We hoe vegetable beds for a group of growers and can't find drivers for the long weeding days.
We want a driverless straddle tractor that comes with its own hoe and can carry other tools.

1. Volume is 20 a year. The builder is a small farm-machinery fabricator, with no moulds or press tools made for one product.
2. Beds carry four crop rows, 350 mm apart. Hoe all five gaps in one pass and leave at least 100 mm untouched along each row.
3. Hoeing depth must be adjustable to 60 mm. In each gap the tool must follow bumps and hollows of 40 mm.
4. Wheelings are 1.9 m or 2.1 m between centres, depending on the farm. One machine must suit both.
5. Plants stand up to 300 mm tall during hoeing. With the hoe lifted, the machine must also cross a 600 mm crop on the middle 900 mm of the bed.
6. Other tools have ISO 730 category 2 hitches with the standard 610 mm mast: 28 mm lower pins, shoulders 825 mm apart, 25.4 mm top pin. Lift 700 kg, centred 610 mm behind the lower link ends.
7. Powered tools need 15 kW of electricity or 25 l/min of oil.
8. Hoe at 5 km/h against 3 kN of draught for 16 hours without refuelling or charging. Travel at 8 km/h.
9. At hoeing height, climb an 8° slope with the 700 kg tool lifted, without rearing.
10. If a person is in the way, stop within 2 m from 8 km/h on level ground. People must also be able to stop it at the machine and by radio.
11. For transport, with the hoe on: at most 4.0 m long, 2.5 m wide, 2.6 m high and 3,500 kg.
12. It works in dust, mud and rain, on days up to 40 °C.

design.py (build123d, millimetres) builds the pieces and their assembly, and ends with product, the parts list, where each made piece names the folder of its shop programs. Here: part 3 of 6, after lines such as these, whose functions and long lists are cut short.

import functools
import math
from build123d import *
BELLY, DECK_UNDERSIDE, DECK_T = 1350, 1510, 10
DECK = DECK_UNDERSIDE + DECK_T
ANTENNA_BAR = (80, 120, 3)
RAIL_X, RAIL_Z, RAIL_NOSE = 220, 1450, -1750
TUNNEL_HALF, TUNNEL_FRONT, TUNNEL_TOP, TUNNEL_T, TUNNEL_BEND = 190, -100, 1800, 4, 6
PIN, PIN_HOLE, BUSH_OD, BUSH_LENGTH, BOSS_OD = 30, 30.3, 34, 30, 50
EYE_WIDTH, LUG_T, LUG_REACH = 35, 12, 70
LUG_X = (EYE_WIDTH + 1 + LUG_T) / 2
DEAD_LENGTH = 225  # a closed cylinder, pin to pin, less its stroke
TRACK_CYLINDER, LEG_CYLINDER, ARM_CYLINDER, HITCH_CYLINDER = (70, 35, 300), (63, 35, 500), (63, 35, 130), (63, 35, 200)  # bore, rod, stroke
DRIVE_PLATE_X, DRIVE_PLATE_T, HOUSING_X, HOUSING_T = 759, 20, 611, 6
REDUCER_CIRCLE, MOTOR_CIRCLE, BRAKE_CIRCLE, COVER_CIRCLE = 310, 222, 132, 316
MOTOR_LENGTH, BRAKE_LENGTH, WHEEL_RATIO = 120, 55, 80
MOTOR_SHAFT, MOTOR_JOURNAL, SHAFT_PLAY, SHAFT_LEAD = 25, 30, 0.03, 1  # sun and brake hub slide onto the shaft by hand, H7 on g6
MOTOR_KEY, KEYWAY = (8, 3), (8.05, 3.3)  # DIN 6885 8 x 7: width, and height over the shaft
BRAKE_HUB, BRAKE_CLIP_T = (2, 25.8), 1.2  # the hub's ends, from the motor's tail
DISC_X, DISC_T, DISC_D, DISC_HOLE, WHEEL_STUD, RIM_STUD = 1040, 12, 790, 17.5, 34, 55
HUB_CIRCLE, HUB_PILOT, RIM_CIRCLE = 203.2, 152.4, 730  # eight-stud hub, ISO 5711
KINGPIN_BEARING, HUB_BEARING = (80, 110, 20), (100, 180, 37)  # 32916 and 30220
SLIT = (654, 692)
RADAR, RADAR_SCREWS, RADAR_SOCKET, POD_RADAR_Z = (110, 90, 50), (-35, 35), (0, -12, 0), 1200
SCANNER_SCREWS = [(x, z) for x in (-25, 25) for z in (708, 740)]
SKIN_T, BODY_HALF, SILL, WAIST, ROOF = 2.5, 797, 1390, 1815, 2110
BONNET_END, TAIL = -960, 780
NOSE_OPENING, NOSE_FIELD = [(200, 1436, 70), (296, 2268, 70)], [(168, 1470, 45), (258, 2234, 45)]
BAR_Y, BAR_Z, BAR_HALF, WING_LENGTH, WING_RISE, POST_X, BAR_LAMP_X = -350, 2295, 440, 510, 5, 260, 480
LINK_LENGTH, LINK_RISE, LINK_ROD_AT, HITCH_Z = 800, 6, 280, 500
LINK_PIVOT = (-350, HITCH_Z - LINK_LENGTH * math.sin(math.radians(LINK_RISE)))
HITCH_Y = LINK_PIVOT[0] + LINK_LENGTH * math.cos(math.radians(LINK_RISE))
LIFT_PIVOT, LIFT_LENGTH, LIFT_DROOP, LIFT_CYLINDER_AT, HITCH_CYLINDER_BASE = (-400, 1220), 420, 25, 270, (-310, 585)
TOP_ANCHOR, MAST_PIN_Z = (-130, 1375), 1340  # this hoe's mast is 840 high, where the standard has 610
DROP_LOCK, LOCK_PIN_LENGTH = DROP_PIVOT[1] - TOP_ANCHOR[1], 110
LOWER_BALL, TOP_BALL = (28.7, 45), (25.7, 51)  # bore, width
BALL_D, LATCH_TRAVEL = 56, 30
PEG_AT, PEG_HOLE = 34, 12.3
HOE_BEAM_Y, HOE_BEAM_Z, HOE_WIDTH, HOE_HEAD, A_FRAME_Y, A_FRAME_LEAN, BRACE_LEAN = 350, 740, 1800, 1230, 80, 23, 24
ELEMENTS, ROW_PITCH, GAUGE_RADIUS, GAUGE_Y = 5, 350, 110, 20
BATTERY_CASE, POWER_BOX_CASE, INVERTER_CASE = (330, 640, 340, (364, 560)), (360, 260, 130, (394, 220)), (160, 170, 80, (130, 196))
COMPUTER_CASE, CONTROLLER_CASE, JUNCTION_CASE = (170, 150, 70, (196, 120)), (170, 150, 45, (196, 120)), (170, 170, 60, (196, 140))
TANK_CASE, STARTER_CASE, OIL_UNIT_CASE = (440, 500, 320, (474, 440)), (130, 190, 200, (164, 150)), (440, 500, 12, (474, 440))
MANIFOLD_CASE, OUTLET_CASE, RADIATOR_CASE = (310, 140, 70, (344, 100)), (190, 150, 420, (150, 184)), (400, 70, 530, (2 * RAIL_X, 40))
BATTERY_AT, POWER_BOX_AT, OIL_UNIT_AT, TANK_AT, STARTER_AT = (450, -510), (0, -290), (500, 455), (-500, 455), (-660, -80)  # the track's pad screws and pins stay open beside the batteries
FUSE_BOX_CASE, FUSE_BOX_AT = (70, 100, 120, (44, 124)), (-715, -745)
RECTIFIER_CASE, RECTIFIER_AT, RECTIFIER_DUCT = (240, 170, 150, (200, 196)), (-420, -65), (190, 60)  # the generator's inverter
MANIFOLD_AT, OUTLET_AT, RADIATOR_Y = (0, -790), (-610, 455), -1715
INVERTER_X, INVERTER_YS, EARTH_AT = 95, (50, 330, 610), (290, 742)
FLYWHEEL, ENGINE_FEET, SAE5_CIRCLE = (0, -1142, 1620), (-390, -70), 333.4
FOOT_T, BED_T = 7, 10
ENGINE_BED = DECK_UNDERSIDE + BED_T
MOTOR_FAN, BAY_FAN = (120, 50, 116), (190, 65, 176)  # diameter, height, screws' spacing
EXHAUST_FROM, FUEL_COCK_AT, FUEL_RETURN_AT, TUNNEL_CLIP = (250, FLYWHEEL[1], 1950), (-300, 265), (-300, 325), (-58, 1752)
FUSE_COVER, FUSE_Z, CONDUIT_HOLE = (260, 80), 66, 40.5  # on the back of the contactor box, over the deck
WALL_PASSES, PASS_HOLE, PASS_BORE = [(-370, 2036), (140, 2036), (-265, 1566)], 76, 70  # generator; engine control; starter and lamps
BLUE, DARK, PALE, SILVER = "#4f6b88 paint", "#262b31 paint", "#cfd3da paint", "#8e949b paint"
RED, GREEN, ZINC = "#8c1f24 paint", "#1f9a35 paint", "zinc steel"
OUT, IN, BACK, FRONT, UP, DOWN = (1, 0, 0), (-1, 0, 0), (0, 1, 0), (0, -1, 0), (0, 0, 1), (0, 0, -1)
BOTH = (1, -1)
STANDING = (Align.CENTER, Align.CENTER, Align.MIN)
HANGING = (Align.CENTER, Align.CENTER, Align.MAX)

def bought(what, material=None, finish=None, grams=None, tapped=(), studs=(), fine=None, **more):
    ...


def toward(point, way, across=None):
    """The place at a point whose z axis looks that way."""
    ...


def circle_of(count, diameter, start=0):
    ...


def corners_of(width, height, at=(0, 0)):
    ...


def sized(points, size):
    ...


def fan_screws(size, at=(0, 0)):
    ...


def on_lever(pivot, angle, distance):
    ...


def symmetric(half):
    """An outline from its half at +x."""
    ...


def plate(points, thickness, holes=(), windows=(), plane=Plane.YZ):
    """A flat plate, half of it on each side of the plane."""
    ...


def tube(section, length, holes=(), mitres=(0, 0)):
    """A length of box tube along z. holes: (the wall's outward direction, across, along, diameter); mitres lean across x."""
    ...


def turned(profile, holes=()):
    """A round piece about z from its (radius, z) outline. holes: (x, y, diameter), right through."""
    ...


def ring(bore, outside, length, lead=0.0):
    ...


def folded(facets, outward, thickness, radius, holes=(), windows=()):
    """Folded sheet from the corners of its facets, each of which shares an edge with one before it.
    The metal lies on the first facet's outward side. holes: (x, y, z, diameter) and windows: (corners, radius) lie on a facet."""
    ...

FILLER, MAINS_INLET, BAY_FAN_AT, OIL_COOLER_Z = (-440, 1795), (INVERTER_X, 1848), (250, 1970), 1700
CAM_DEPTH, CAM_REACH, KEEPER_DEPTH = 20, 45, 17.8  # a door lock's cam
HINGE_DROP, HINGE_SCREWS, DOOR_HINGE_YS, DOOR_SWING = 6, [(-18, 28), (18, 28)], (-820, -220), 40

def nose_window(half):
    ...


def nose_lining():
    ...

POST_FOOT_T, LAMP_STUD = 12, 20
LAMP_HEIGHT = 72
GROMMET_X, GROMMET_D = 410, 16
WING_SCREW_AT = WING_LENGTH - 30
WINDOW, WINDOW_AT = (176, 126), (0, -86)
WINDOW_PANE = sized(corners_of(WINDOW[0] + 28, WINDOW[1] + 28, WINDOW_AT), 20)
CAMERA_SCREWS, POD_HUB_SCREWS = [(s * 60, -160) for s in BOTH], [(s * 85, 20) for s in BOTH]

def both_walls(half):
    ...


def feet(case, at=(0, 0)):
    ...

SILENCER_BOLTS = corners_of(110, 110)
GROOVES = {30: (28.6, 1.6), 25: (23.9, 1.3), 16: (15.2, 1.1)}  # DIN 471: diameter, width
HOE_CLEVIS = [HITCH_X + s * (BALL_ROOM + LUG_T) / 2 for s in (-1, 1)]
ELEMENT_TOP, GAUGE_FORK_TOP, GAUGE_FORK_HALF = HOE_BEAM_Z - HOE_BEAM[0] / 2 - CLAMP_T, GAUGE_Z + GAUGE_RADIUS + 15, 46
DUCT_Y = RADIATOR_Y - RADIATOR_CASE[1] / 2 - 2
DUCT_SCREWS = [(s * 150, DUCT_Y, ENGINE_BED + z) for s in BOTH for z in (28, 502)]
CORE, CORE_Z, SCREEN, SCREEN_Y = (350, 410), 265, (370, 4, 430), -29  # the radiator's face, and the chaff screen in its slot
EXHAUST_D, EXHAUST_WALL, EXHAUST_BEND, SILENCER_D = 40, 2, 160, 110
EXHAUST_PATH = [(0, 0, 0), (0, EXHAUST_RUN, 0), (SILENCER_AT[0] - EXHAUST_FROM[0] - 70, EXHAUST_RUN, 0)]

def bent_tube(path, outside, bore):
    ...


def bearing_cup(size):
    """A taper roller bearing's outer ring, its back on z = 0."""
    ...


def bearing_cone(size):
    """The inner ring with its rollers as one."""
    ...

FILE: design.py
@bought("edge grommet for a 100 mm hole in 10 mm plate", "rubber EPDM", "black rubber", 35)
def make_deck_grommet():
    return turned(both_walls([(50, DECK_T / 2), (54, DECK_T / 2), (54, DECK_T / 2 + 2.5), (47, DECK_T / 2 + 2.5)]))


@bought("edge grommet for a 76 mm hole in 2.5 mm sheet", "rubber EPDM", "black rubber", 14)
def make_wall_grommet():
    r = PASS_HOLE / 2
    return turned(both_walls([(r, SKIN_T / 2), (r + 4, SKIN_T / 2), (r + 4, SKIN_T / 2 + 2), (PASS_BORE / 2, SKIN_T / 2 + 2)]))


CLIP_BAND, CLIP_TAB, CLIP_REACH = 2.8, 2, 9  # band with its lining; the two legs; from the screw to the bundle


def p_clip(d):
    """The screw stands at the origin, and the bundle lies along y."""
    middle = (d / 2 + CLIP_REACH, d / 2 + CLIP_BAND)
    with BuildPart() as clip:
        with BuildSketch(Plane.XZ):
            Polygon((-7.5, 0), (middle[0], 0), (middle[0], CLIP_TAB), (-7.5, CLIP_TAB), align=None)
            with Locations(middle):
                Circle(middle[1])
                Circle(d / 2, mode=Mode.SUBTRACT)
        extrude(amount=7.5, both=True)
        Cylinder(3.2, 2 * CLIP_TAB, mode=Mode.SUBTRACT)
    return clip.part


def lined_clip(d):
    return bought(f"cushioned steel loop clamp {d} x 15 for M6, lining moulded on", "steel and rubber", "black rubber", 6 + d)


@lined_clip(12)
def make_cable_clip():
    return p_clip(12)


@lined_clip(18)
def make_starter_clip():
    return p_clip(18)


@lined_clip(20)
def make_hose_clip():
    return p_clip(20)


@lined_clip(22)
def make_loom_clip():
    return p_clip(22)


@lined_clip(28)
def make_conduit_clip():
    return p_clip(28)


@lined_clip(30)
def make_supply_clip():
    return p_clip(30)


@lined_clip(32)
def make_main_hose_clip():
    return p_clip(32)


# Two lines side by side take a bore of the sum of their diameters
P_CLIPS = {12: make_cable_clip, 18: make_starter_clip, 20: make_hose_clip, 22: make_loom_clip, 28: make_conduit_clip, 30: make_supply_clip, 32: make_main_hose_clip}
TIE_MOUNT_HEIGHT = 9


@bought("bonded cable tie mount 28 x 28", "PA6", "black plastic", 3)
def make_tie_mount():
    """The cable lies along y."""
    with BuildPart() as mount:
        Box(28, 28, 3, align=STANDING)
        Box(8, 18, TIE_MOUNT_HEIGHT, align=STANDING)
        with Locations((0, 0, 3)):
            Box(8, 10, 3.5, align=STANDING, mode=Mode.SUBTRACT)
    return mount.part


# ---------------------------------------------------------------- Oil cylinders: base pin along x at the origin, rod along z, valve at -y

VALVE_PORTS = (56, 79, 102)  # oil, sensor, oil
WEIGHING = (ARM_CYLINDER, HITCH_CYLINDER)  # their pressures tell the load on the castors and on the hitch


def cylinder_eye(z, way):
    return plate([(-30, z - 29 * way, 26), (30, z - 29 * way, 26), (23, z + 34 * way), (-23, z + 34 * way)], EYE_WIDTH, [(0, z, PIN + 0.1)])


def barrel(size):
    bore, rod, stroke = size
    r, front = bore / 2 + 5, stroke + DEAD_LENGTH - 60
    shell = turned([(0, 33), (15, 33), (15, 38), (r, 38), (r, front), (rod / 2 + 0.05, front), (rod / 2 + 0.05, 112 + stroke), (bore / 2, 112 + stroke), (bore / 2, 62), (0, 62)])
    eye = cylinder_eye(0, 1)
    with BuildPart() as part:
        add([shell, eye])
        with Locations((0, -r - 10, 79)):
            Box(34, 28, 66)  # valve
        with Locations((0, -r - 6, front - 50)):
            Box(20, 20, 20)
        with Locations((0, -r - 8, 100)):
            Cylinder(5, front - 150, align=STANDING)  # pipe to the rod side
        if size in WEIGHING:
            with Locations((9, -r - 16, 110)):
                Cylinder(6.5, 36, align=STANDING)  # pressure sensor
    return part.part


def piston_rod(size):
    bore, rod, stroke = size
    closed = stroke + DEAD_LENGTH
    shank = turned([(0, 62), (bore / 2 - 0.05, 62), (bore / 2 - 0.05, 112), (rod / 2, 112), (rod / 2, closed - 34), (rod / 2 - 3, closed - 31), (0, closed - 31)])
    eye = cylinder_eye(closed, -1)
    with BuildPart() as part:
        add([shank, eye])
    return part.part


def oil_cylinder(size, finish, grams):
    """Every ram stays where it is set: the hitch holds the hoe's beam at its height, and only the elements float."""
    sensors = ", pressure sensor and linear encoder" if size in WEIGHING else " and linear encoder"
    return bought("hydraulic cylinder {}/{} x {}, bushed 30 mm eyes, 180 bar, with load-holding valve{}".format(*size, sensors), "steel", finish, grams)


@oil_cylinder(TRACK_CYLINDER, DARK, 8700)
def make_track_cylinder_barrel():
    return barrel(TRACK_CYLINDER)


@oil_cylinder(TRACK_CYLINDER, "chrome", 5200)
def make_track_cylinder_rod():
    return piston_rod(TRACK_CYLINDER)


@oil_cylinder(LEG_CYLINDER, DARK, 9800)
def make_leg_cylinder_barrel():
    return barrel(LEG_CYLINDER)


@oil_cylinder(LEG_CYLINDER, "chrome", 6400)
def make_leg_cylinder_rod():
    return piston_rod(LEG_CYLINDER)


@oil_cylinder(ARM_CYLINDER, DARK, 5800)
def make_arm_cylinder_barrel():
    return barrel(ARM_CYLINDER)


@oil_cylinder(ARM_CYLINDER, "chrome", 3600)
def make_arm_cylinder_rod():
    return piston_rod(ARM_CYLINDER)


@oil_cylinder(HITCH_CYLINDER, DARK, 6500)
def make_hitch_cylinder_barrel():
    return barrel(HITCH_CYLINDER)


@oil_cylinder(HITCH_CYLINDER, "chrome", 4100)
def make_hitch_cylinder_rod():
    return piston_rod(HITCH_CYLINDER)


# ---------------------------------------------------------------- Wheel drive

REDUCER = "planetary wheel gearbox 80:1, 4500 N m, hub on two 30220 taper roller bearings, face seal, towing disconnect"
MOTOR = "permanent-magnet motor 96 V 8 kW, finned for forced air, 32 N m to 2400 rpm, 56 N m peak, 3200 rpm at most"
BRAKE = "spring-applied brake, size 12, 32 N m, 24 V 40 W, with hand release"
HUB_FACE, HUB_CUPS = DISC_X - DRIVE_PLATE_X - DRIVE_PLATE_T, (85, 115)
SUN_COLLAR = (30, 166.2, 169.8)  # radius, and its faces from the flange


@bought(REDUCER, "ductile iron", DARK, 21000)
def make_reducer_spindle():
    low, high = HUB_CUPS[0] - HUB_BEARING[2], HUB_CUPS[1] + HUB_BEARING[2]
    section = [(24, -10), (49, -10), (49.95, -9), (49.95, 0), (175, 0), (175, 18), (110, 18), (100, 38), (59, 38), (59, low), (50, low), (50, high), (59, high), (59, high + 14), (24, high + 14)]
    return turned(section, sized(circle_of(8, REDUCER_CIRCLE, 22.5), 17.5))


@bought(REDUCER, "ductile iron", SILVER, 44000, studs=[16])
def make_reducer_hub():
    seat, pilot = HUB_BEARING[1] / 2, HUB_PILOT / 2
    drum = turned([(seat, 39), (125, 39), (125, 110), (118, 116), (118, HUB_FACE - 30), (128, HUB_FACE - 24), (128, HUB_FACE), (pilot, HUB_FACE), (pilot, HUB_FACE + 10), (pilot - 2, HUB_FACE + 12),
                   (0, HUB_FACE + 12), (0, 231), (20.05, 231), (20.05, 170), (seat, 170), (seat, HUB_CUPS[1]), (seat - 8, HUB_CUPS[1]), (seat - 8, HUB_CUPS[0]), (seat, HUB_CUPS[0])])
    with BuildPart() as hub:
        add(drum)
        with Locations(*sized(circle_of(8, HUB_CIRCLE), HUB_FACE)):
            Cylinder(8, WHEEL_STUD, align=STANDING)
    return hub.part


@bought(REDUCER, "steel", SILVER, 130)
def make_towing_cap():
    """Turned over, its nose pushes the sun out of mesh: from outside the robot, the wheel is freed of motor and brake. Its two screws are drawn as one with it."""
    cap = turned([(0, 0), (38, 0), (38, 3), (12, 3), (10, 11, 3), (0, 11)])
    with BuildPart() as part:
        add(cap)
        with BuildSketch(Plane.XY.offset(3)), PolarLocations(27, 2):
            RegularPolygon(5, 6, major_radius=False)
        extrude(amount=4)
    return part.part


def keyed(blank, start, length, mode):
    """A key on the motor's shaft, or its keyway."""
    width, height = MOTOR_KEY if mode == Mode.ADD else KEYWAY
    with BuildPart() as part:
        add(blank)
        with Locations((0, MOTOR_SHAFT / 2, start)):
            Box(width, 2 * height, length, align=STANDING, mode=mode)
    return part.part


@bought(REDUCER, "case-hardening steel", "ground steel", 2000)
def make_reducer_sun_shaft():
    """Its thrust collar runs between spindle and hub, so the motor's keyed shaft slides in and ends clear of the bore's floor."""
    r, (collar, low, high) = MOTOR_SHAFT / 2, SUN_COLLAR
    section = [(r, SHAFT_LEAD - 8), (r + SHAFT_LEAD, -8), (20, -8), (20, low), (collar, low), (collar, high), (20, high), (20, 230), (0, 230), (0, 34), (r, 34)]
    return keyed(turned(section), -8, 42, Mode.SUBTRACT)


@bought(REDUCER, "bearing steel 100Cr6", "ground steel", 1200)
def make_hub_bearing_cup():
    return bearing_cup(HUB_BEARING)


@bought(REDUCER, "bearing steel 100Cr6", "ground steel", 2500)
def make_hub_bearing_cone():
    return bearing_cone(HUB_BEARING)


@bought(MOTOR, "aluminium", "aluminium", 14000, tapped=[6])
def make_wheel_motor_stator():
    """The flange bears on z = 0; the motor lies at +z."""
    bore = MOTOR_JOURNAL / 2 + 0.05
    shell = turned([(bore, -6), (49, -6), (49.95, -5), (49.95, 0), (124, 0), (124, 12), (95, 12), (95, MOTOR_LENGTH - 4), (91, MOTOR_LENGTH), (bore, MOTOR_LENGTH),
                    (bore, 100), (61, 100), (61, 20), (bore, 20)], sized(circle_of(4, MOTOR_CIRCLE, 45), 11))
    groove = ring(162, 200, 8)
    with BuildPart() as stator:
        add(shell)
        with Locations(*[(0, 0, z) for z in range(24, 100, 12)]):
            add(groove, mode=Mode.SUBTRACT)  # between the fins
        with Locations((0, 95, 70)):
            Box(60, 46, 50)  # terminal box
        with Locations(*sized(circle_of(3, BRAKE_CIRCLE, 30), MOTOR_LENGTH)):
            Cylinder(3, 18, align=HANGING, mode=Mode.SUBTRACT)
    return stator.part


@bought(MOTOR, "steel", "ground steel", 7000)
def make_wheel_motor_rotor():
    """Its tail has a shoulder and a circlip groove for the brake's hub."""
    r, journal, (groove, slot) = (MOTOR_SHAFT - SHAFT_PLAY) / 2, MOTOR_JOURNAL / 2, GROOVES[MOTOR_SHAFT]
    shoulder, clip, end = (MOTOR_LENGTH + z for z in (*BRAKE_HUB, BRAKE_LENGTH + 14))
    nose = [(0, -52), (r - SHAFT_LEAD, -52), (r, SHAFT_LEAD - 52), (r, -6), (journal, -6)]
    tail = [(journal, shoulder), (r, shoulder), (r, clip), (groove / 2, clip), (groove / 2, clip + slot), (r, clip + slot), (r, end - SHAFT_LEAD), (r - SHAFT_LEAD, end), (0, end)]
    shaft = turned([*nose, (journal, 20.1), (60, 20.1), (60, 99.9), (journal, 99.9), *tail])
    return keyed(keyed(shaft, -48, 32, Mode.ADD), MOTOR_LENGTH + 4, 20, Mode.ADD)


@bought(BRAKE, "steel", ZINC, 4300, tapped=[4])
def make_wheel_brake():
    magnet = turned([(58, 0), (75, 0), (75, BRAKE_LENGTH), (20, BRAKE_LENGTH), (20, 26), (58, 26)], sized(circle_of(3, BRAKE_CIRCLE, 30), 6.6))
    with BuildPart() as brake:
        add(magnet)
        with Locations(*[(s * 36, 0, BRAKE_LENGTH) for s in BOTH]):
            Cylinder(2, 10, align=HANGING, mode=Mode.SUBTRACT)
    return brake.part


@bought(BRAKE, "steel", "blackened steel", 650)
def make_wheel_brake_disc():
    """The disc floats on its splined hub; they are drawn as one."""
    r, (foot, top) = MOTOR_SHAFT / 2, BRAKE_HUB
    return keyed(turned([(r, foot + SHAFT_LEAD), (r + SHAFT_LEAD, foot), (22, foot), (22, 16), (57, 16), (57, top), (r, top)]), 0, 30, Mode.SUBTRACT)


@bought("shaft circlip DIN 471 25 x 1.2, groove 23.9 x 1.3", "spring steel", "blackened steel", 1.8)
def make_brake_circlip():
    r = GROOVES[MOTOR_SHAFT][0] / 2
    with BuildPart() as clip:
        with BuildSketch():
            Circle(r + 3)
            Circle(r, mode=Mode.SUBTRACT)
            Rectangle(4.2, 20, align=(Align.CENTER, Align.MAX), mode=Mode.SUBTRACT)
        extrude(amount=BRAKE_CLIP_T)
    return clip.part


@bought("hollow-shaft magnetic encoder, two channels, bore 25", "aluminium", "black plastic", 120)
def make_wheel_encoder():
    return turned([(13, 0), (43, 0), (43, 3), (28, 3), (28, 20), (0, 20), (0, 16), (13, 16)], [(s * 36, 0, 4.5) for s in BOTH])


def fan(size, flange, hole):
    """A fan under its slotted filter cap, blowing toward -z. The impeller is drawn fast to it and the mat is left off."""
    d, high, spacing = size
    r, hub = d / 2, d / 6
    foot = plate(sized(corners_of(spacing + 20, spacing + 20), 10), flange, [(0, 0, d - 10), *sized(fan_screws(size), hole)], plane=Plane.XY.offset(flange / 2))
    cap = turned([(0, high), (r, high, 6), (r, 0), (r - 5, 0), (r - 5, high - 10), (hub, high - 10), (hub, 4), (0, 4)])
    with BuildPart() as part:
        add([foot, cap])
        with Locations((0, 0, high)), PolarLocations(0.62 * r, d // 9):
            Box(0.45 * r, 9, 22, mode=Mode.SUBTRACT)
        with Locations((0, 0, 20)), PolarLocations((hub + r - 12) / 2, 5):
            Box(r - hub - 6, 24, 2, rotation=(35, 0, 0))
    return part.part


@bought("filter fan 120, 24 V 12 W, 150 m3/h, IP68, with washable mat", "PBT", "black plastic", 380)
def make_motor_fan():
    return fan(MOTOR_FAN, 4, 5.5)


@bought("filter fan 190, 24 V 30 W, 350 m3/h, IP68, with washable mat", "PBT", "black plastic", 950, tapped=[5])
def make_bay_fan():
    return fan(BAY_FAN, 8, 5)


# ---------------------------------------------------------------- Hitch parts, ISO 730 category 2

LIFT_TIP, LIFT_EYE = (on_lever(LIFT_PIVOT, -LIFT_DROOP, d) for d in (LIFT_LENGTH, LIFT_CYLINDER_AT))
LINK_EYE, MAST_PIN = on_lever(LINK_PIVOT, LINK_RISE, LINK_ROD_AT), (HITCH_Y + A_FRAME_Y, MAST_PIN_Z)

TOP_LUG_X = (TOP_BALL[1] + 1 + LUG_T) / 2
LOWER_PIN, TOP_PIN = (28.4, HOE_CLEVIS[1] - HOE_CLEVIS[0] + LUG_T), (25.4, 2 * TOP_LUG_X + LUG_T)


def ball_eye(ball, outside):
    """A ball in its socket as one, simplified; the pin lies along x."""
    bore, width = ball
    return turned(both_walls([(bore / 2, width / 2), (bore / 2 + 4, width / 2), (bore / 2 + 12, 13), (outside / 2 - 3, 13), (outside / 2, 9)])).rotate(Axis.Y, 90)


HOOK = "weld-on lower link hook, category 2, with spring-loaded sliding latch"
LATCH, LATCH_KNOB_Y = (16, 66, 14), -56


@bought(HOOK, "forged steel S355", DARK, 3100)
def make_link_hook():
    shape = [(-150, -26, 6), (-75, -26, 30), (-40, -58, 40), (56, -58, 55), (56, 30, 12), (0, 30), (-20, 52, 4), (-106, 52, 10), (-125, 24), (-150, 24)]
    blank, seat = plate(shape, 2 * LUG_X - LUG_T), BALL_D / 2 + 0.1
    with BuildPart() as hook:
        add(blank)
        with BuildSketch(Plane.XZ):
            Circle(seat)
            Rectangle(2 * seat, 60, align=(Align.CENTER, Align.MIN))
            split(bisect_by=Plane.YZ)
        revolve(axis=Axis.Z, mode=Mode.SUBTRACT)
        with Locations((0, 0, seat)):
            Box(LATCH[0] + 0.2, 2 * (LATCH[1] + LATCH_TRAVEL), LATCH[2] + 0.2, align=STANDING, mode=Mode.SUBTRACT)
        with Locations((0, LATCH_KNOB_Y - LATCH_TRAVEL / 2, seat)):
            Box(8.4, LATCH_TRAVEL + 8, 40, align=STANDING, mode=Mode.SUBTRACT)
    return hook.part


@bought(HOOK, "steel", ZINC, 130)
def make_hook_latch():
    """The ball pushes it back by its ramp, and is then caught under it."""
    width, length, high = LATCH
    sole = BALL_D / 2 + 0.2
    tongue = plate([(0, sole), (0, sole + 2), (-12, sole + high), (-length, sole + high), (-length, sole)], width)
    with BuildPart() as latch:
        add(tongue)
        with Locations((0, LATCH_KNOB_Y, sole)):
            Box(8, 8, 48, align=STANDING)
    return latch.part


@bought("lower link ball, category 2, 56 x 45, bore 28.7, hardened", "steel", ZINC, 450)
def make_link_ball():
    with BuildPart() as ball:
        Sphere(BALL_D / 2)
        Box(BALL_D + 2, BALL_D + 2, LOWER_BALL[1], mode=Mode.INTERSECT)
        Hole(LOWER_BALL[0] / 2)
    return ball.part


@bought("top link with turnbuckle, category 2", "forged steel", DARK, 5500)
def make_top_link():
    length, eye = math.dist(TOP_ANCHOR, MAST_PIN), ball_eye(TOP_BALL, 72)
    shank = turned([(0, 26), (12, 26), (12, 150), (22, 150), (22, length - 150), (12, length - 150), (12, length - 26), (0, length - 26)])
    with BuildPart() as link:
        add(shank)
        with Locations((0, 0, 0), (0, 0, length)):
            add(eye)
    return link.part


@bought("adjustable lift rod, two ball eyes for 30 mm pins", "forged steel", DARK, 4200)
def make_lift_rod():
    length = math.dist(LIFT_TIP, LINK_EYE)
    shank = turned([(0, 26), (12, 26), (12, 150), (17, 150), (17, length - 150), (12, length - 150), (12, length - 26), (0, length - 26)])
    eye = ball_eye((PIN + 0.1, EYE_WIDTH), 64)
    with BuildPart() as rod:
        add(shank)
        with Locations((0, 0, 0), (0, 0, length)):
            add(eye)
    return rod.part


COTTER_WIRE, COTTER_AT = 5, 2.7


def spring_cotter(pin_d):
    """Its straight leg lies on the x axis, in the cross hole of a pin along z."""
    grip, loop, bend, y = (pin_d + COTTER_WIRE) / 2 + 0.03, 2.4 * COTTER_WIRE, 2 * COTTER_WIRE, 3.2 * COTTER_WIRE
    x = math.sqrt((grip + bend) ** 2 - y ** 2)
    back, tip = -x - math.sqrt((bend + loop) ** 2 - (y - loop) ** 2), 36
    f, g = loop / (loop + bend), grip / (grip + bend)
    with BuildPart() as cotter:
        with BuildLine() as wire:
            Line((tip, 0), (back, 0))
            arc = TangentArc((back, 0), (back + f * (-x - back), loop + f * (y - loop)), tangent=(-1, 0))
            for end in ((-g * x, g * y), (g * x, g * y), (x + 0.77 * bend, y - 0.64 * bend)):
                arc = TangentArc(arc @ 1, end, tangent=arc % 1)
        with BuildSketch(Plane((tip, 0, 0), z_dir=IN)):
            Circle(COTTER_WIRE / 2)
        sweep(path=wire.line)
    return cotter.part


@bought("spring cotter 5 mm for a 28 mm hitch pin", "spring steel", ZINC, 34)
def make_lower_pin_clip():
    return spring_cotter(LOWER_PIN[0])


@bought("spring cotter 5 mm for a 25 mm hitch pin", "spring steel", ZINC, 33)
def make_top_pin_clip():
    return spring_cotter(TOP_PIN[0])


def hitch_pin(d, grip):
    """A pin with a cross hole behind the far lug; a peg on its head keeps it from turning."""
    blank = turned([(0, 14), (d / 2 + 5, 14), (d / 2 + 5, 0), (d / 2, 0), (d / 2, -grip - 16), (d / 2 - 4, -grip - 21), (0, -grip - 21)])
    with BuildPart() as part:
        add(blank)
        with Locations((PEG_AT / 2, 0, 0)):
            Box(PEG_AT + 20, 20, 8, align=STANDING)
        with Locations((PEG_AT, 0, 0)):
            Cylinder(PEG_HOLE / 2 - 0.15, 10, align=HANGING)
        with Locations(Location((0, 0, -grip - COTTER_AT), (0, 90, 0))):
            Cylinder(COTTER_WIRE / 2 + 0.25, d + 2, mode=Mode.SUBTRACT)
    return part.part


@bought("lower hitch pin 28 mm with peg, category 2", "steel", ZINC, 520)
def make_lower_hitch_pin():
    return hitch_pin(*LOWER_PIN)


@bought("top link pin 25.4 mm with peg, category 2", "steel", ZINC, 440)
def make_top_link_pin():
    return hitch_pin(*TOP_PIN)


@bought("ball-lock pin 25.4 x 102 with grip, hardened", "steel", ZINC, 620)
def make_drop_lock_pin():
    """Its two sprung balls are left off."""
    r = TOP_PIN[0] / 2
    return turned([(0, 20), (22, 20, 2), (22, 16), (10, 15), (10, 4), (18, 3), (18, 0), (r, 0), (r, 3 - LOCK_PIN_LENGTH), (r - 2, -LOCK_PIN_LENGTH), (0, -LOCK_PIN_LENGTH)])


STAND_UNIT = "weld-on drop-leg parking stand, 40 mm square, with sprung locking plunger"
STAND_X, STAND_SLEEVE, STAND_LEG, STAND_GUIDE, STAND_FOOT_T, STAND_TRAVEL = 200, (50, 50, 4.8), (40, 40, 3), 100, 6, 335  # let down, its foot is level with the shares of the parked hoe
STAND_Z, PLUNGER_D, PLUNGER_TRAVEL = HITCH_Z - STAND_GUIDE / 2, 12, 10
PLUNGER_SEAT = toward((STAND_SLEEVE[0] / 2, 0, STAND_GUIDE / 2), OUT)


@bought(STAND_UNIT, "steel", DARK, 680)
def make_stand_sleeve():
    r = PLUNGER_D / 2 + 0.1
    guide = tube(STAND_SLEEVE, STAND_GUIDE, [(OUT, 0, STAND_GUIDE / 2, 2 * r)])
    barrel_section = turned([(9, -1), (12, -1), (12, 28), (r, 28), (r, 4 + PLUNGER_TRAVEL), (9, 4 + PLUNGER_TRAVEL)])
    with BuildPart() as sleeve:
        add(guide)
        with Locations(PLUNGER_SEAT):
            add(barrel_section)
    return sleeve.part


@bought(STAND_UNIT, "steel", ZINC, 110)
def make_stand_plunger():
    r = PLUNGER_D / 2
    return turned([(0, -14), (r - 1, -14), (r, -13), (r, 0), (8.8, 0), (8.8, 4), (r, 4), (r, 32), (16, 34), (16, 46, 5), (0, 46)])


@bought(STAND_UNIT, "steel", ZINC, 1950)
def make_stand_leg():
    length = STAND_GUIDE + STAND_TRAVEL
    post = tube(STAND_LEG, length, [(OUT, 0, STAND_GUIDE / 2 + z, PLUNGER_D + 0.2) for z in (0, STAND_TRAVEL - 30, STAND_TRAVEL)])
    foot = plate(sized(corners_of(100, 90), 12), STAND_FOOT_T, plane=Plane.XY.offset(-STAND_FOOT_T / 2))
    cap = plate(sized(corners_of(*STAND_SLEEVE[:2]), 9), 4, plane=Plane.XY.offset(length + 2))
    with BuildPart() as leg:
        add([post, foot, cap])
    return leg.part


GAUGE_WHEEL = "semi-pneumatic gauge wheel 220 x 80 with sealed bearings and axle sleeve, bore 16"


@bought(GAUGE_WHEEL, "steel", ZINC, 200)
def make_gauge_wheel_sleeve():
    return turned(both_walls([(8.25, GAUGE_FORK_HALF), (12.5, GAUGE_FORK_HALF)]))


@bought(GAUGE_WHEEL, "rubber", "black rubber", 1700)
def make_gauge_wheel():
    return turned(both_walls([(12.55, GAUGE_FORK_HALF - 0.5), (20, GAUGE_FORK_HALF - 0.5), (24, 12), (58, 12), (66, 40), (GAUGE_RADIUS, 40, 26)]))


# ---------------------------------------------------------------- Lamps, sensors and buttons: the panel's face is z = 0

def with_stud(head, d=16, length=14):
    with BuildPart() as part:
        add(head)
        Cylinder(d / 2, length, align=HANGING)
    return part.part


WORK_LAMP, LAMP_SOCKET = "LED work lamp 24 V 27 W, fed at its back or through its hollow M16 stud", (0, 36, LAMP_HEIGHT)


@bought(WORK_LAMP, "aluminium", "black paint", 750, studs=[16])
def make_work_lamp():
    shell = plate(sized(corners_of(168, 92, (0, LAMP_HEIGHT)), 10), 44, plane=Plane.XZ.offset(10))
    with BuildPart() as lamp:
        add(shell)
        with Locations((0, -32, LAMP_HEIGHT)):
            Box(140, 8, 72, mode=Mode.SUBTRACT)
        with Locations(*[(x, 24, LAMP_HEIGHT) for x in range(-60, 61, 20)]):
            Box(4, 24, 76)  # fins
        with Locations((0, 24, LAMP_HEIGHT)):
            Box(22, 24, 20)  # socket
        Box(56, 34, 8, align=STANDING)
        with Locations(*[(s * 22, 0, 0) for s in BOTH]):
            Box(6, 20, 40, align=STANDING)
    return with_stud(lamp.part, length=LAMP_STUD)


@bought(WORK_LAMP, "PC", "#e9ebe4 plastic", 60)
def make_work_lamp_lens():
    with BuildPart() as lens:
        with Locations((0, -30, LAMP_HEIGHT)):
            Box(140, 4, 72)
        with Locations(Plane.XZ.offset(32) * Pos(0, LAMP_HEIGHT)):
            with GridLocations(27, 23, 5, 3):
                Cone(4, 10, 3, align=HANGING, mode=Mode.SUBTRACT)
    return lens.part


@bought("round LED marker lamp 24 V 6 W on a hollow M16 stud", "PC", "#dfe6f2 plastic", 90, studs=[16])
def make_marker_lamp():
    dome = turned([(0, 0), (40, 0), (40, 20), (36, 26), (0, 26)])
    with BuildPart() as lamp:
        add(dome)
        with Locations(*sized(circle_of(8, 54), 26)):
            Cone(2, 6, 4, align=HANGING, mode=Mode.SUBTRACT)
    return with_stud(lamp.part)


TAPE_T = 2.3


@bought("double-sided foam bonding tape 20 x 2.3, 2.8 m", "foam", "black rubber", 100)
def make_nose_tape():
    return folded([nose_lining()], BACK, TAPE_T, 0, windows=[nose_window(NOSE_OPENING)])


@bought("double-sided foam bonding tape 14 x 2.3, 0.7 m", "foam", "black rubber", 15)
def make_window_tape():
    return plate(WINDOW_PANE, TAPE_T, windows=[sized(corners_of(*WINDOW, WINDOW_AT), 20)], plane=Plane.XY.offset(-TAPE_T / 2))


STRIP = (380, 12, 6)


@bought("side-emitting LED status strip 24 V 6 W, potted, self-adhesive", "PC", "white plastic", 30)
def make_status_strip():
    with BuildPart() as strip:
        Box(*STRIP, align=STANDING)
    return strip.part


@bought("RTK GNSS antenna, through-hole mount", "ASA", "white plastic", 150, studs=[16])
def make_antenna():
    return with_stud(turned([(0, 0), (33, 0), (33, 8), (26, 20, 8), (0, 20)]))


@bought("4G modem aerial, through-hole mount", "ASA", "black plastic", 90, studs=[16])
def make_modem_aerial():
    return with_stud(turned([(0, 0), (25, 0), (25, 8), (20, 30, 8), (0, 30)]))


@bought("remote control receiver 24 V with aerial, CAN, two-channel radio stop relay and changeover reset relay, through-hole mount, IP67", "ASA", "black plastic", 260, studs=[16])
def make_remote_receiver():
    """Reset is a key of the remote control, so that nobody stands at the robot when its drives come back."""
    return with_stud(turned([(0, 0), (48, 0), (48, 20), (40, 42, 12), (0, 42)]))


@bought("emergency stop button 22 mm, 40 mm head, 2 NC, M12 socket", "PA6", "red plastic", 60, studs=[22])
def make_emergency_stop_button():
    return with_stud(turned([(0, 0), (15, 0), (15, 11), (10, 11), (10, 20), (20, 22), (20, 39, 8), (0, 39)]), 22, 36)


@bought("key switch 22 mm, 1 NO, 110 V DC, S-coded M12 power socket", "zinc", "chrome", 70, studs=[22])
def make_key_switch():
    return with_stud(turned([(0, 0), (15, 0), (15, 8), (10, 10), (10, 20), (0, 20)]), 22, 36)


@bought("warning sounder 24 V 3 W, 100 dB, 22 mm panel mount, IP67, M12 socket", "PA6", "black plastic", 110, studs=[22])
def make_sounder():
    """It sounds before the robot sets off, and while it reverses, turns on the spot or moves its hitch."""
    return with_stud(turned([(0, 0), (35, 0), (35, 30, 4), (26, 30), (12, 14), (8, 26), (0, 26)]), 22, 36)


def hinge_leaf(fixed):
    """Its pin lies along x, and its back on z = HINGE_DROP."""
    knuckles = [(0, 28)] if fixed else [(s * 22.1, 15.8) for s in BOTH]
    flap = plate([(-30, 6.5), (30, 6.5), (30, 40, 5), (-30, 40, 5)], 5, sized(HINGE_SCREWS, 5), plane=Plane.XY.offset(HINGE_DROP - 2.5))
    with BuildPart() as leaf:
        add(flap)
        for x, length in knuckles:
            with BuildSketch(Plane.YZ.offset(x)):
                Circle(HINGE_DROP - 0.3)
                Polygon((3, 1), (8, 1), (8, HINGE_DROP), (3, 4), align=None)
            extrude(amount=length / 2, both=True)
        Cylinder(3 if fixed else 3.03, 60, rotation=(0, 90, 0), mode=Mode.ADD if fixed else Mode.SUBTRACT)
    return leaf.part


DOOR_HINGE_UNIT, HATCH_HINGE_UNIT = (f"torque hinge 60 x 80, {torque} N m, with end stop, tapped M5" for torque in (12, 3))


@bought(DOOR_HINGE_UNIT, "stainless steel", "stainless steel", 115, tapped=[5])
def make_door_hinge_base():
    return hinge_leaf(True)


@bought(DOOR_HINGE_UNIT, "stainless steel", "stainless steel", 100, tapped=[5])
def make_door_hinge_leaf():
    return hinge_leaf(False)


@bought(HATCH_HINGE_UNIT, "zinc", "black paint", 100, tapped=[5])
def make_hatch_hinge_base():
    return hinge_leaf(True)


@bought(HATCH_HINGE_UNIT, "zinc", "black paint", 85, tapped=[5])
def make_hatch_hinge_leaf():
    return hinge_leaf(False)


@bought("plain weld stud 8 x 12, ISO 13918", "steel", DARK, 5)
def make_door_peg():
    return turned([(0, 0), (4, 0), (4, 11), (3, 12), (0, 12)])


DOOR_LOCK = "quarter-turn door lock, 22 mm body, with stops and detents"


@bought(DOOR_LOCK, "zinc", "chrome", 35, studs=[22])
def make_door_lock():
    return turned([(7, -20), (11, -20), (11, 0), (14, 0), (14, 3), (11, 5), (9, 5), (9, 1), (7, 1)])


@bought(DOOR_LOCK, "zinc", "chrome", 25, tapped=[6])
def make_door_lock_plug():
    seat = 2 - CAM_DEPTH - SKIN_T
    core = turned([(0, seat), (6.95, seat), (6.95, 1.05), (8.9, 1.05), (8.9, 4), (0, 4)])
    with BuildPart() as plug:
        add(core)
        with Locations((0, 0, seat - 3.5)):
            Box(8, 8, 4, align=STANDING)
            Cylinder(3, 12, align=STANDING, mode=Mode.SUBTRACT)
    return plug.part


@bought("flat cam 45 x 4 with 8 mm square, for a quarter-turn lock", "steel", ZINC, 28)
def make_door_lock_cam():
    blade = sized(corners_of(CAM_REACH + 9, 18, ((9 - CAM_REACH) / 2, 0)), 8)
    return plate(blade, 4, windows=[corners_of(8.1, 8.1)], plane=Plane.XY.offset(-CAM_DEPTH - SKIN_T))


@bought("push-in grommet for a 16 hole and a 5 cable, epdm", "rubber", "black rubber", 2)
def make_grommet():
    with BuildPart() as grommet:
        Cylinder(GROMMET_D / 2 + 3, 3, align=STANDING)
        Cylinder(GROMMET_D / 2, 6, align=HANGING)
        Hole(2.5)
    return grommet.part


@bought("ribbed tube plug 120 x 80 with screw holes", "LDPE", "#4f6b88 plastic", 60)
def make_wing_plug():
    width, height, wall = ANTENNA_BAR
    with BuildPart() as plug:
        with BuildSketch():
            RectangleRounded(width, height, 2 * wall)
        extrude(amount=4)
        with BuildSketch():
            RectangleRounded(width - 2 * wall, height - 2 * wall, wall)
            Rectangle(width - 4 * wall, height - 4 * wall, mode=Mode.SUBTRACT)
        extrude(amount=-40)
        with Locations(toward((0, 0, WING_SCREW_AT - WING_LENGTH), BACK)):
            Cylinder(2.75, height, mode=Mode.SUBTRACT)
    return plug.part


@bought("outdoor safety laser scanner 24 V, 180 degrees, two safety outputs, Ethernet", "aluminium", "#7a2030 paint", 420, tapped=[5])
def make_laser_scanner():
    """Its back bears on y = 0; the beam lies at z = 0."""
    beam = sum(SLIT) / 2
    with BuildPart() as scanner:
        with Locations((0, 32, 22)):
            Box(66, 64, 62, align=STANDING)
        with Locations((0, 26, -14)):
            Cone(20, 25, 36, align=STANDING)
        with Locations(*[toward((x, 0, z - beam), FRONT) for x, z in SCANNER_SCREWS]):
            Cylinder(2.5, 10, align=HANGING, mode=Mode.SUBTRACT)
    return scanner.part


@bought("outdoor safety radar 24 V 4 W, 140 x 90 degrees, 5 m, with two safety contacts, IP67", "PBT-GF30", "black plastic", 380, tapped=[5])
def make_safety_radar():
    """Its back bears on y = 0, and its face looks 20 degrees down."""
    width, height, depth = RADAR
    wedge = plate([(0, -height / 2), (depth - height * math.tan(math.radians(20)), -height / 2, 6), (depth, height / 2, 6), (0, height / 2)], width)
    with BuildPart() as radar:
        add(wedge)
        with Locations(toward((0, 0, 0), FRONT)):
            Cylinder(10, -RADAR_SOCKET[1], align=STANDING)  # socket
        with Locations(*[toward((x, 0, 0), FRONT) for x in RADAR_SCREWS]):
            Cylinder(2.5, 10, align=HANGING, mode=Mode.SUBTRACT)
    return radar.part


@bought("stereo obstacle camera 24 V, IP67", "aluminium", "black paint", 480, tapped=[5])
def make_camera():
    with BuildPart() as camera:
        Box(140, 36, 100, align=HANGING)
        with Locations(*[toward((s * 42, -18, -76), FRONT) for s in BOTH]):
            Cylinder(17, 20, align=STANDING)
        with Locations(*[(x, 0, 0) for x, _ in CAMERA_SCREWS]):
            Cylinder(2.5, 10, align=HANGING, mode=Mode.SUBTRACT)
    return camera.part


POD_HUB_SOCKETS = {"trunk": (45, 10), "scanner": (-70, -20), "camera": (-35, -20), "lamp": (0, -20), "stop": (-45, 20), "radar": (-80, 20)}


@bought("sensor hub 24 V with Ethernet switch, lamp output and a safety relay that puts scanner and radar in the stop loop, IP67", "PBT-GF30", "black plastic", 420, tapped=[5])
def make_pod_hub():
    with BuildPart() as hub:
        Box(190, 70, 30, align=HANGING)
        with Locations(*sized(POD_HUB_SOCKETS.values(), -30)):
            Cylinder(9, 10, align=HANGING)
        with Locations(*[(x, 0, 0) for x, _ in POD_HUB_SCREWS]):
            Cylinder(2.5, 10, align=HANGING, mode=Mode.SUBTRACT)
    return hub.part


# ---------------------------------------------------------------- Power and control units; sockets stand on their lids

SOCKET_HEIGHT = 10
BATTERY_SOCKETS = {"dc": (0, 260), "can in": (-150, 240), "can out": (150, 240)}  # on its inner flank: y, z
POWER_BOX_SOCKETS = {"left battery": (130, -80), "right battery": (-130, -80), "generator": (0, -80), "left wheel": (120, 90), "right wheel": (-120, 90), "pump": (40, 90),
                     "converter": (-40, 90), "charger": (0, 10), "outlet": (-130, 10), "coils": (65, -105), "key": (-65, -105),
                     "left safe": (150, 15), "right safe": (-65, 15), "pump safe": (65, -42), "generator safe": (-65, -42), "can": (85, 15)}
RECTIFIER_SOCKETS = {"dc": (85, -45), "out": (-40, -35), "can in": (20, 50), "safe": (80, 50)}
INVERTER_SOCKETS = {"dc": (0, -58), "out": (0, 56), "can in": (-55, -4), "can out": (55, -4), "encoder": (-18, -4), "brake": (18, -4), "safe": (56, -58), "fan": (-56, 34)}
FUSE_BOX_SOCKETS = {"supply": (0, 28), "fused": (0, -24)}
COMPUTER_SOCKETS = {"link": (0, 20), "left antenna": (50, 50), "right antenna": (-50, 50), "modem": (40, -20)}
CONTROLLER_SOCKETS = {"link": (-50, 20), "safe": (55, 20), "battery can": (20, 50), "drive can": (-20, 50), "valves": (-50, -45), "engine": (10, -45)}
JUNCTION_ROWS = ((34, ("right pod", "nose", "receiver", "computer", "left pod")), (40, ("right lamp", "left lamp", "controller", "stop loop")), (40, ("right tail", "supply", "left tail", "board")))
JUNCTION_SOCKETS = {name: (pitch * (column - (len(names) - 1) / 2), 55 * row - 55) for row, (pitch, names) in enumerate(JUNCTION_ROWS) for column, name in enumerate(names)}
MANIFOLD_SECTIONS = {"track": 15, "hitch": 45, "main": 75, "arm": 105, "leg": 135}  # to each side
MANIFOLD_PORTS = (-42, 0, 42)  # oil, sensor, oil
OUTLET_SOCKETS = {"feed": (5, -45), "return": (40, -45)}
OUTLET_GLAND, OUTLET_GLAND_LENGTH = (OUTLET_CASE[0] / 2, 15, 85), 40
OUTLET_CLIP = (-50, OUTLET_CASE[1] / 2, 300)  # tapped for the hoses' clip
FUEL_INLET, FUEL_RETURN, PUMP_PLUG, PUMP_PORTS = (-150, -190, -140), (-150, -190, -168), (60, -150, 230), ((-180, -200, 115), (-140, -200, 115))
STARTER_TERMINALS = (55, -50, STARTER_CASE[2] + 12)


def case(size, hole, sockets=None, fins=0):
    """A sealed case on a foot with four holes, with a chamfered top edge, sockets and cooling fins."""
    width, length, height, (across, along) = size
    foot = plate(sized(corners_of(max(width, across + 2.5 * hole) + 2, max(length, along + 2.5 * hole) + 2), 6), FOOT_T, sized(feet(size), hole), plane=Plane.XY.offset(FOOT_T / 2))
    with BuildPart() as part:
        with BuildSketch():
            RectangleRounded(width, length, min(width, length) / 14)
        extrude(amount=height)
        chamfer(part.edges().group_by(Axis.Z)[-1], 3)
        if fins:
            with Locations((0, 0, 12)):
                with GridLocations(width, length / (fins + 2), 2, fins):
                    Box(24, length / (fins + 2) / 2, height - 24, align=STANDING, mode=Mode.SUBTRACT)
        add(foot)
        if sockets:
            with Locations(*sized(sockets.values(), height)):
                Cylinder(11, SOCKET_HEIGHT, align=STANDING)
    return part.part


BATTERY_UNIT = "lithium iron phosphate battery 96 V 120 Ah in a steel case with lifting eyes, BMS, thermistors, and a 125 A fuse in its pull-out service disconnect"
DISCONNECT_AT = (BATTERY_CASE[0] / 2, 0, 200)


@bought(BATTERY_UNIT, "steel", "#39424d paint", 149600, tapped=[6])
def make_traction_battery():
    width, _, height, _ = BATTERY_CASE
    shell, eye = case(BATTERY_CASE, 9), plate(symmetric([(30, -5), (24, 46, 20)]), 8, [(0, 22, 26)])
    with BuildPart() as battery:
        add(shell)
        with Locations(*[toward((-width / 2, *p), IN) for p in BATTERY_SOCKETS.values()]):
            Cylinder(11, SOCKET_HEIGHT, align=STANDING)
        with Locations(*[(s * (width / 2 - 20), 0, height) for s in BOTH]):
            add(eye)
        with Locations((0, 0, height)):
            Cylinder(3, 12, align=HANGING, mode=Mode.SUBTRACT)  # for a cable clip
    return battery.part


@bought(BATTERY_UNIT, "PA66-GF30", "orange plastic", 400)
def make_service_disconnect():
    """On the pack's outer flank, behind the door."""
    handle = plate(symmetric([(45, 20), (45, 62, 12)]), 16, windows=[sized(corners_of(72, 24, (0, 40)), 6)], plane=Plane.XZ)
    with BuildPart() as plug:
        with BuildSketch():
            RectangleRounded(110, 70, 10)
        extrude(amount=25)
        add(handle)
    return plug.part


@bought("contactor box 96 V: key relay, two 400 A main contactors with 24 V coils and mirror contacts, outlet contactor, CAN, precharge, insulation monitor, "
        "colour-keyed sockets, 160, 125, 100, 25 and 2 A fuses under a rear cover", "aluminium", "#b9bcc0 paint", 14000)
def make_power_box():
    shell = case(POWER_BOX_CASE, 9, POWER_BOX_SOCKETS)
    with BuildPart() as box:
        add(shell)
        with Locations(toward((0, POWER_BOX_CASE[1] / 2, FUSE_Z), BACK)):
            Box(*FUSE_COVER, 8, align=STANDING)
            with GridLocations(FUSE_COVER[0] - 24, 0, 2, 1):
                Cylinder(8, 18, align=STANDING)  # thumb screws
    return box.part


@bought("generator inverter 96 V, 180 A continuous, CAN, with safe torque off, ducted heat sink and its own 150 m3/h fan, IP67", "aluminium", "aluminium", 7500)
def make_generator_inverter():
    """It draws the bay's filtered air at its back and blows its 450 W of loss out through the deck: at 0.075 K/W, 74 C on a day of 40."""
    shell, cowl = case(RECTIFIER_CASE, 6.6, RECTIFIER_SOCKETS), turned([(0, -1), (60, -1), (60, 25, 5), (0, 25)])
    with BuildPart() as inverter:
        add(shell)
        with Locations(toward((0, RECTIFIER_CASE[1] / 2, 78), BACK)):
            add(cowl)
            with Locations((0, 0, 25)), PolarLocations(38, 12):
                Box(30, 9, 120, align=HANGING, mode=Mode.SUBTRACT)
        with GridLocations(RECTIFIER_DUCT[0] / 12, 0, 12, 1):
            Box(10, RECTIFIER_DUCT[1], 135, align=STANDING, mode=Mode.SUBTRACT)  # between the fins
    return inverter.part


@bought("motor inverter 96 V, 200 A peak, CAN, with safe torque off, brake and fan outputs, IP67", "aluminium", "aluminium", 3600)
def make_inverter():
    return case(INVERTER_CASE, 6.6, INVERTER_SOCKETS, 7)


@bought("DC converter 96 V to 24 V 600 W, fused outputs, IP67", "aluminium", "black paint", 2800)
def make_converter():
    return case(INVERTER_CASE, 6.6, {k: INVERTER_SOCKETS[k] for k in ("dc", "out")}, 7)


@bought("on-board battery charger 96 V 1.5 kW, IP67, isolated, with its own fused inlet", "aluminium", "#2c4f8a paint", 3400)
def make_charger():
    shell = case(INVERTER_CASE, 6.6, {k: INVERTER_SOCKETS[k] for k in ("dc", "out")}, 5)
    with BuildPart() as charger:
        add(shell)
        with Locations(toward((0, 0, MAINS_INLET[1] - TUNNEL_TOP - TUNNEL_T), BACK)):
            Cylinder(28, TAIL - 4 - INVERTER_YS[-1], align=STANDING)
    return charger.part


@bought("navigation computer 24 V with two RTK receivers, inertial unit and modem, IP67", "aluminium", "black paint", 2200)
def make_navigation_computer():
    return case(COMPUTER_CASE, 6.6, COMPUTER_SOCKETS, 7)


@bought("mobile machine controller 24 V with valve drivers, CAN, IP67", "aluminium", "aluminium", 1200)
def make_motion_controller():
    return case(CONTROLLER_CASE, 6.6, CONTROLLER_SOCKETS)


@bought("sealed fuse box 24 V with nine 3 A, 5 A and 10 A blade fuses under a clip-on lid, IP67", "PBT-GF30", "black plastic", 450)
def make_fuse_box():
    """It stands behind the right door."""
    shell = case(FUSE_BOX_CASE, 6.6, FUSE_BOX_SOCKETS)
    with BuildPart() as box:
        add(shell)
        with Locations((-FUSE_BOX_CASE[0] / 2, 0, FUSE_BOX_CASE[2] / 2 + 3)):
            Box(24, 80, 90)  # lid
    return box.part


@bought("junction box 24 V with lamp and fan outputs and Ethernet switch, IP67", "PBT-GF30", "#d9b516 plastic", 1100)
def make_junction_box():
    return case(JUNCTION_CASE, 6.6, JUNCTION_SOCKETS)


@bought("starter battery 12 V with its tray and fused, covered screw terminals", "PP", "black plastic", 11000)
def make_starter_battery():
    shell = case(STARTER_CASE, 9)
    with BuildPart() as battery:
        add(shell)
        with Locations(STARTER_TERMINALS):
            Box(40, 70, 26, align=(Align.MAX, Align.CENTER, Align.CENTER))
    return battery.part


FILLER_STUB = 40  # behind the tail


@bought("diesel tank 65 litres with cradle, filler stub, shut-off cock and return standpipe, full", "HDPE", "black plastic", 63000)
def make_fuel_tank():
    shell, cock = case(TANK_CASE, 9), Vector(FUEL_COCK_AT) - Vector(TANK_AT)
    with BuildPart() as tank:
        add(shell)
        with Locations(toward((FILLER[0] - TANK_AT[0], 0, FILLER[1] - DECK), BACK)):
            Cylinder(PASS_BORE / 2, TAIL + FILLER_STUB - TANK_AT[1], align=STANDING)
        with Locations(cock):
            Cylinder(12, 50, align=HANGING)  # the cock hangs under the deck
        with Locations(cock + (0, 14, -34)):
            Box(6, 20, 22)
        with Locations(Vector(FUEL_RETURN_AT) - Vector(TANK_AT)):
            Cylinder(8, 30, align=HANGING)
    return tank.part


@bought("diesel filler elbow 70 mm with clamp and vented locking cap", "HDPE", "black plastic", 520)
def make_filler_neck():
    """From the stub's end; it is filled outside the body."""
    r = PASS_BORE / 2 + 4
    with BuildPart() as neck:
        with BuildLine():
            FilletPolyline((0, -30, 0), (0, 45, 0), (0, 45, 80), radius=44)
        with BuildSketch(Plane((0, -30, 0), z_dir=BACK)):
            Circle(r)
            Circle(PASS_BORE / 2, mode=Mode.SUBTRACT)
        sweep()
        with Locations((0, 45, 78)):
            Cylinder(r + 6, 24, align=STANDING)
    return neck.part


@bought("hydraulic power unit: 96 V 10 kW motor, gear pump 35 l/min at 140 bar or 25 l/min at 180 bar, 35 litre tank with oil, filter and cooler", "steel", "#2d3a55 paint", 98000)
def make_hydraulic_power_unit():
    tray = case(OIL_UNIT_CASE, 9)
    with BuildPart() as unit:
        add(tray)
        with BuildSketch(Plane.XY.offset(10)):
            with Locations((0, 95)):
                RectangleRounded(420, 290, 20)
        extrude(amount=290)
        with Locations((-120, 150, 300)):
            Cylinder(45, 70, align=STANDING)  # return filter
        with Locations((0, 180, 300)):
            Cylinder(25, 40, align=STANDING)  # breather
        with Locations((0, 278, OIL_COOLER_Z - DECK)):
            Box(300, 84, 190)  # cooler, behind its own grille in the tail
        with Locations(toward((-70, -150, 115), OUT)):
            Cylinder(92, 260, align=STANDING)  # motor
            Box(100, 100, 140, align=HANGING)  # pump
        with Locations((60, -150, 10)):
            Box(200, 120, 45, align=STANDING)
            Box(70, 70, 220, align=STANDING)
    return unit.part


@bought("valve manifold 24 V, CAN: inlet and nine proportional sections with sensor inputs", "steel", "aluminium", 19000)
def make_valve_manifold():
    return case(MANIFOLD_CASE, 9, dict(enumerate((s * x, y) for s in BOTH for x in MANIFOLD_SECTIONS.values() for y in MANIFOLD_PORTS)))


OUTLET_UNIT = "implement outlet box, IP67: supply lead sealed in an M50 gland, latching 96 V 15 kW socket with lid and pilot contact, and two half-inch ISO 7241 A oil couplers"


@bought(OUTLET_UNIT, "aluminium", PALE, 8600, tapped=[6])
def make_implement_outlet():
    """The socket is dead until an implement's plug closes its pilot contact."""
    shell, socket = case(OUTLET_CASE, 9, OUTLET_SOCKETS), turned([(0, 0), (50, 0), (50, 6), (40, 6), (40, 34), (45, 34), (45, 50, 5), (0, 50)])
    entry = turned([(0, 0), (30, 0), (30, 8), (25, 8), (25, 14), (29, 14), (29, OUTLET_GLAND_LENGTH, 8), (0, OUTLET_GLAND_LENGTH)])
    with BuildPart() as outlet:
        add(shell)
        with Locations(toward((0, -OUTLET_CASE[1] / 2, 200), FRONT)):
            add(socket)
        with Locations(toward(OUTLET_GLAND, OUT)):
            add(entry)
        with Locations(toward(OUTLET_CLIP, BACK)):
            Cylinder(3, 12, align=HANGING, mode=Mode.SUBTRACT)
    return outlet.part


@bought(OUTLET_UNIT, "steel", "black paint", 200)
def make_outlet_coupler():
    return turned([(0, 0), (14, 0), (14, 8), (19, 8), (19, 30, 3), (0, 30)])


RADIATOR_UNIT = "radiator with slide-out chaff screen on a spring catch, expansion bottle, 12 V 240 W fan and guard, filled"


@bought(RADIATOR_UNIT, "aluminium", "black paint", 17900, tapped=[6])
def make_radiator():
    width, depth = RADIATOR_CASE[:2]
    core, bottle = case(RADIATOR_CASE, 9, {"cap": (30 - width / 2, 0)}), turned([(0, 0), (40, 0), (40, 120, 12), (20, 120), (20, 138), (0, 138)])
    with BuildPart() as radiator:
        add(core)
        with Locations((0, -depth / 2, CORE_Z)):
            Box(CORE[0], 20, CORE[1], mode=Mode.SUBTRACT)
        with Locations(*[(0, -depth / 2, CORE_Z + 30 * k) for k in range(-6, 7)]):
            Box(CORE[0], 28, 16, mode=Mode.SUBTRACT)
        with Locations((-20, SCREEN_Y, CORE_Z)):
            Box(SCREEN[0] + 40, SCREEN[1] + 0.4, SCREEN[2] + 0.4, mode=Mode.SUBTRACT)
        with Locations(toward((0, depth / 2, 280), BACK)):
            Cone(185, 170, 35, align=STANDING)
            Cylinder(50, 55, align=STANDING)
        with Locations((-width / 2 - 30, 25, 240)):
            add(bottle)
        with Locations(*[toward((x, -depth / 2, z - ENGINE_BED), FRONT) for x, _, z in DUCT_SCREWS]):
            Cylinder(7, RADIATOR_Y - depth / 2 - DUCT_Y, align=STANDING)
            Cylinder(3, 28, mode=Mode.SUBTRACT)
    return radiator.part


@bought(RADIATOR_UNIT, "stainless steel", "stainless steel", 600)
def make_chaff_screen():
    """Its mesh is drawn as bars."""
    width, thick, height = SCREEN
    grip = [(-width / 2, 60), (-width / 2 - 60, 60, 15), (-width / 2 - 60, -60, 15), (-width / 2, -60)]
    openings = [corners_of(CORE[0], 26, (0, 31 * k)) for k in range(-6, 7)] + [sized(corners_of(26, 90, (-width / 2 - 36, 0)), 10)]
    return plate(corners_of(width, height) + grip, thick, windows=openings, plane=Plane.XZ)


MOUNT_HEIGHT = 30
ENGINE_UNIT = ("three-cylinder diesel engine 1.1 l, 18 kW, SAE 5 housing, with starter, 14 V 55 A alternator wired to it, belt guard, air filter, "
               "lift pump, fuel filter with water separator, leak-off pipe and exhaust bellows with clamp")
AIR_FILTER_AT, FUEL_FILTER_AT = (-90, -250, 170), (-90, -112, 210)  # on the block's right flank
FUEL_FILTER_BOLTS = (-50, 50)


@bought(ENGINE_UNIT, "cast iron", "#4a5560 paint", 122000, tapped=[8, 10])
def make_diesel_engine():
    """From the flywheel housing's face."""
    sole, (out_x, _, out_z) = ENGINE_BED + MOUNT_HEIGHT - FLYWHEEL[2], Vector(EXHAUST_FROM) - Vector(FLYWHEEL)
    block = plate(symmetric([(95, -205, 20), (105, -95), (135, -90), (135, 40, 30), (90, 110, 30), (90, 230), (105, 232), (105, 300), (75, 302), (70, 365, 25)]), 380, plane=Plane.XZ.offset(240))
    bearers = [plate(corners_of(2 * RAIL_X + 50, 50, (0, y)), 12, [(s * RAIL_X, y, 11) for s in BOTH], plane=Plane.XY.offset(sole + 6)) for y in ENGINE_FEET]
    guard = plate([(-75, -130, 65), (290, 95, 55), (-55, 280, 50)], 36, plane=Plane.XZ.offset(446))  # over the belt round crank, water pump and alternator
    drums = ((0, 0, 0, 178, 55), (170, -290, 90, 62, 150), (-165, -50, 20, 42, 190), (-120, -110, 265, 30, 270), (130, -100, 250, 32, 290), (out_x, 25, out_z, 27, 180),
             (*FUEL_INLET, 22, 50), (*FUEL_RETURN, 8, 50))
    air_filter = turned([(0, -5), (70, -5), (70, 200), (74, 200), (74, 240, 10), (0, 240)])  # its element draws out toward the hatch
    with BuildPart() as engine:
        add([block, guard, *bearers])
        for x, y, z, radius, length in drums:
            with Locations(toward((x, y, z), FRONT)):
                Cylinder(radius, length, align=STANDING)  # flywheel housing, alternator, starter, two manifolds, bellows, lift pump, leak-off
        with Locations(*[toward(Vector(FUEL_FILTER_AT) + (0, y, 0), IN) for y in FUEL_FILTER_BOLTS]):
            Cylinder(4, 16, align=HANGING, mode=Mode.SUBTRACT)
        with Locations(toward(AIR_FILTER_AT, IN)):
            add(air_filter)
        with Locations(toward((-105, -395, 55), (-1, 0, 1))):
            Cylinder(20, 70, align=STANDING)  # oil filler
        with Locations((190, -130, (250 + out_z) / 2)):
            Box(130, 40, 40, rotation=(0, -34, 0))
        with Locations(Vector(FUEL_INLET) + (35, -25, 0)):
            Box(50, 30, 24)
        with Locations((-138, -345, -20)):
            Cylinder(7, 150, align=STANDING)  # dipstick
        with Locations(toward((out_x, 0, out_z), BACK)):
            Cylinder(EXHAUST_D / 2, 25, align=STANDING, mode=Mode.SUBTRACT)
        with Locations(*[toward((x, 0, z), FRONT) for x, z in circle_of(8, SAE5_CIRCLE, 22.5)]):
            Cylinder(5, 20, align=STANDING, mode=Mode.SUBTRACT)
    return engine.part


@bought(ENGINE_UNIT, "steel", "white paint", 1000)
def make_fuel_filter():
    """Head, spin-on can, and a water bowl with its drain. The engine's maker pipes it between lift pump and injection pump; those pipes are left off."""
    bracket = plate(sized(corners_of(120, 26), 6), FOOT_T, [(y, 0, 9) for y in FUEL_FILTER_BOLTS], plane=Plane.YZ.offset(-FOOT_T / 2))
    body = turned([(0, 15), (36, 15), (36, -12), (38, -12), (38, -85), (33, -88), (30, -120, 8), (6, -120), (6, -135), (0, -135)])
    with BuildPart() as part:
        add(bracket)
        with Locations((-16, 0, 0)):
            Box(28, 50, 22)
        with Locations((-50, 0, 0)):
            add(body)
    return part.part


GENERATOR_LEADS = (-40, 90, 175)


@bought("permanent-magnet generator 96 V 15 kW, SAE 5 flange", "aluminium", "aluminium", 52000)
def make_generator():
    shell = turned([(0, 0), (178, 0), (178, 12), (148, 12), (148, 170), (130, 190), (0, 190)], sized(circle_of(8, SAE5_CIRCLE, 22.5), 11))
    x, y, z = GENERATOR_LEADS
    with BuildPart() as generator:
        add(shell, rotation=(-90, 0, 0))
        with Locations((0, y, z + 20)):
            Box(-2 * x, 90, 65, align=HANGING)  # terminal box
    return generator.part


@bought("rubber engine mount 50 x 30, M10 stud and tapped hole", "steel and rubber", "black rubber", 150, tapped=[10], studs=[10])
def make_engine_mount():
    return turned([(0, -14), (5, -14), (5, 0), (25, 0), (25, MOUNT_HEIGHT), (5, MOUNT_HEIGHT), (5, MOUNT_HEIGHT - 15), (0, MOUNT_HEIGHT - 15)])


@bought("exhaust lagging: glass fibre tape, wound on 12 thick under foil and laced with wire", "glass fibre", "aluminium", 600)
def make_exhaust_lagging():
    return bent_tube([(0, 40, 0), EXHAUST_PATH[1], Vector(EXHAUST_PATH[2]) - (35, 0, 0)], EXHAUST_D + 24, EXHAUST_D)


@bought("upright exhaust silencer, double-walled and insulated, with inlet clamp and tail pipe", "steel", "#3a3440 paint", 6500)
def make_silencer():
    r, inlet = SILENCER_D / 2, EXHAUST_FROM[2] - DECK
    can = turned([(0, 0), (r, 0), (r, 560), (r - 6, 575), (r - 6, 680), (r - 8, 680), (r - 8, 560), (0, 560)])
    foot = plate(sized(corners_of(136, 136), 10), FOOT_T, sized(SILENCER_BOLTS, 9), plane=Plane.XY.offset(FOOT_T / 2))
    with BuildPart() as silencer:
        add([can, foot])
        split(bisect_by=Plane(origin=(0, 0, 620), z_dir=(-0.6, 0.3, 1)), keep=Keep.BOTTOM)
        with Locations(toward((-40, 0, inlet), IN)):
            Cylinder(EXHAUST_D / 2 + 4, 55, align=STANDING)
        with Locations(toward((-70, 0, inlet), IN)):
            Cylinder(EXHAUST_D / 2, 25, align=STANDING, mode=Mode.SUBTRACT)
    return silencer.part

# ---------------------------------------------------------------- The assembly line

MAKERS, PLACES, WHERE, FITTED_AT, GLANDS = {}, {}, {}, {}, {}
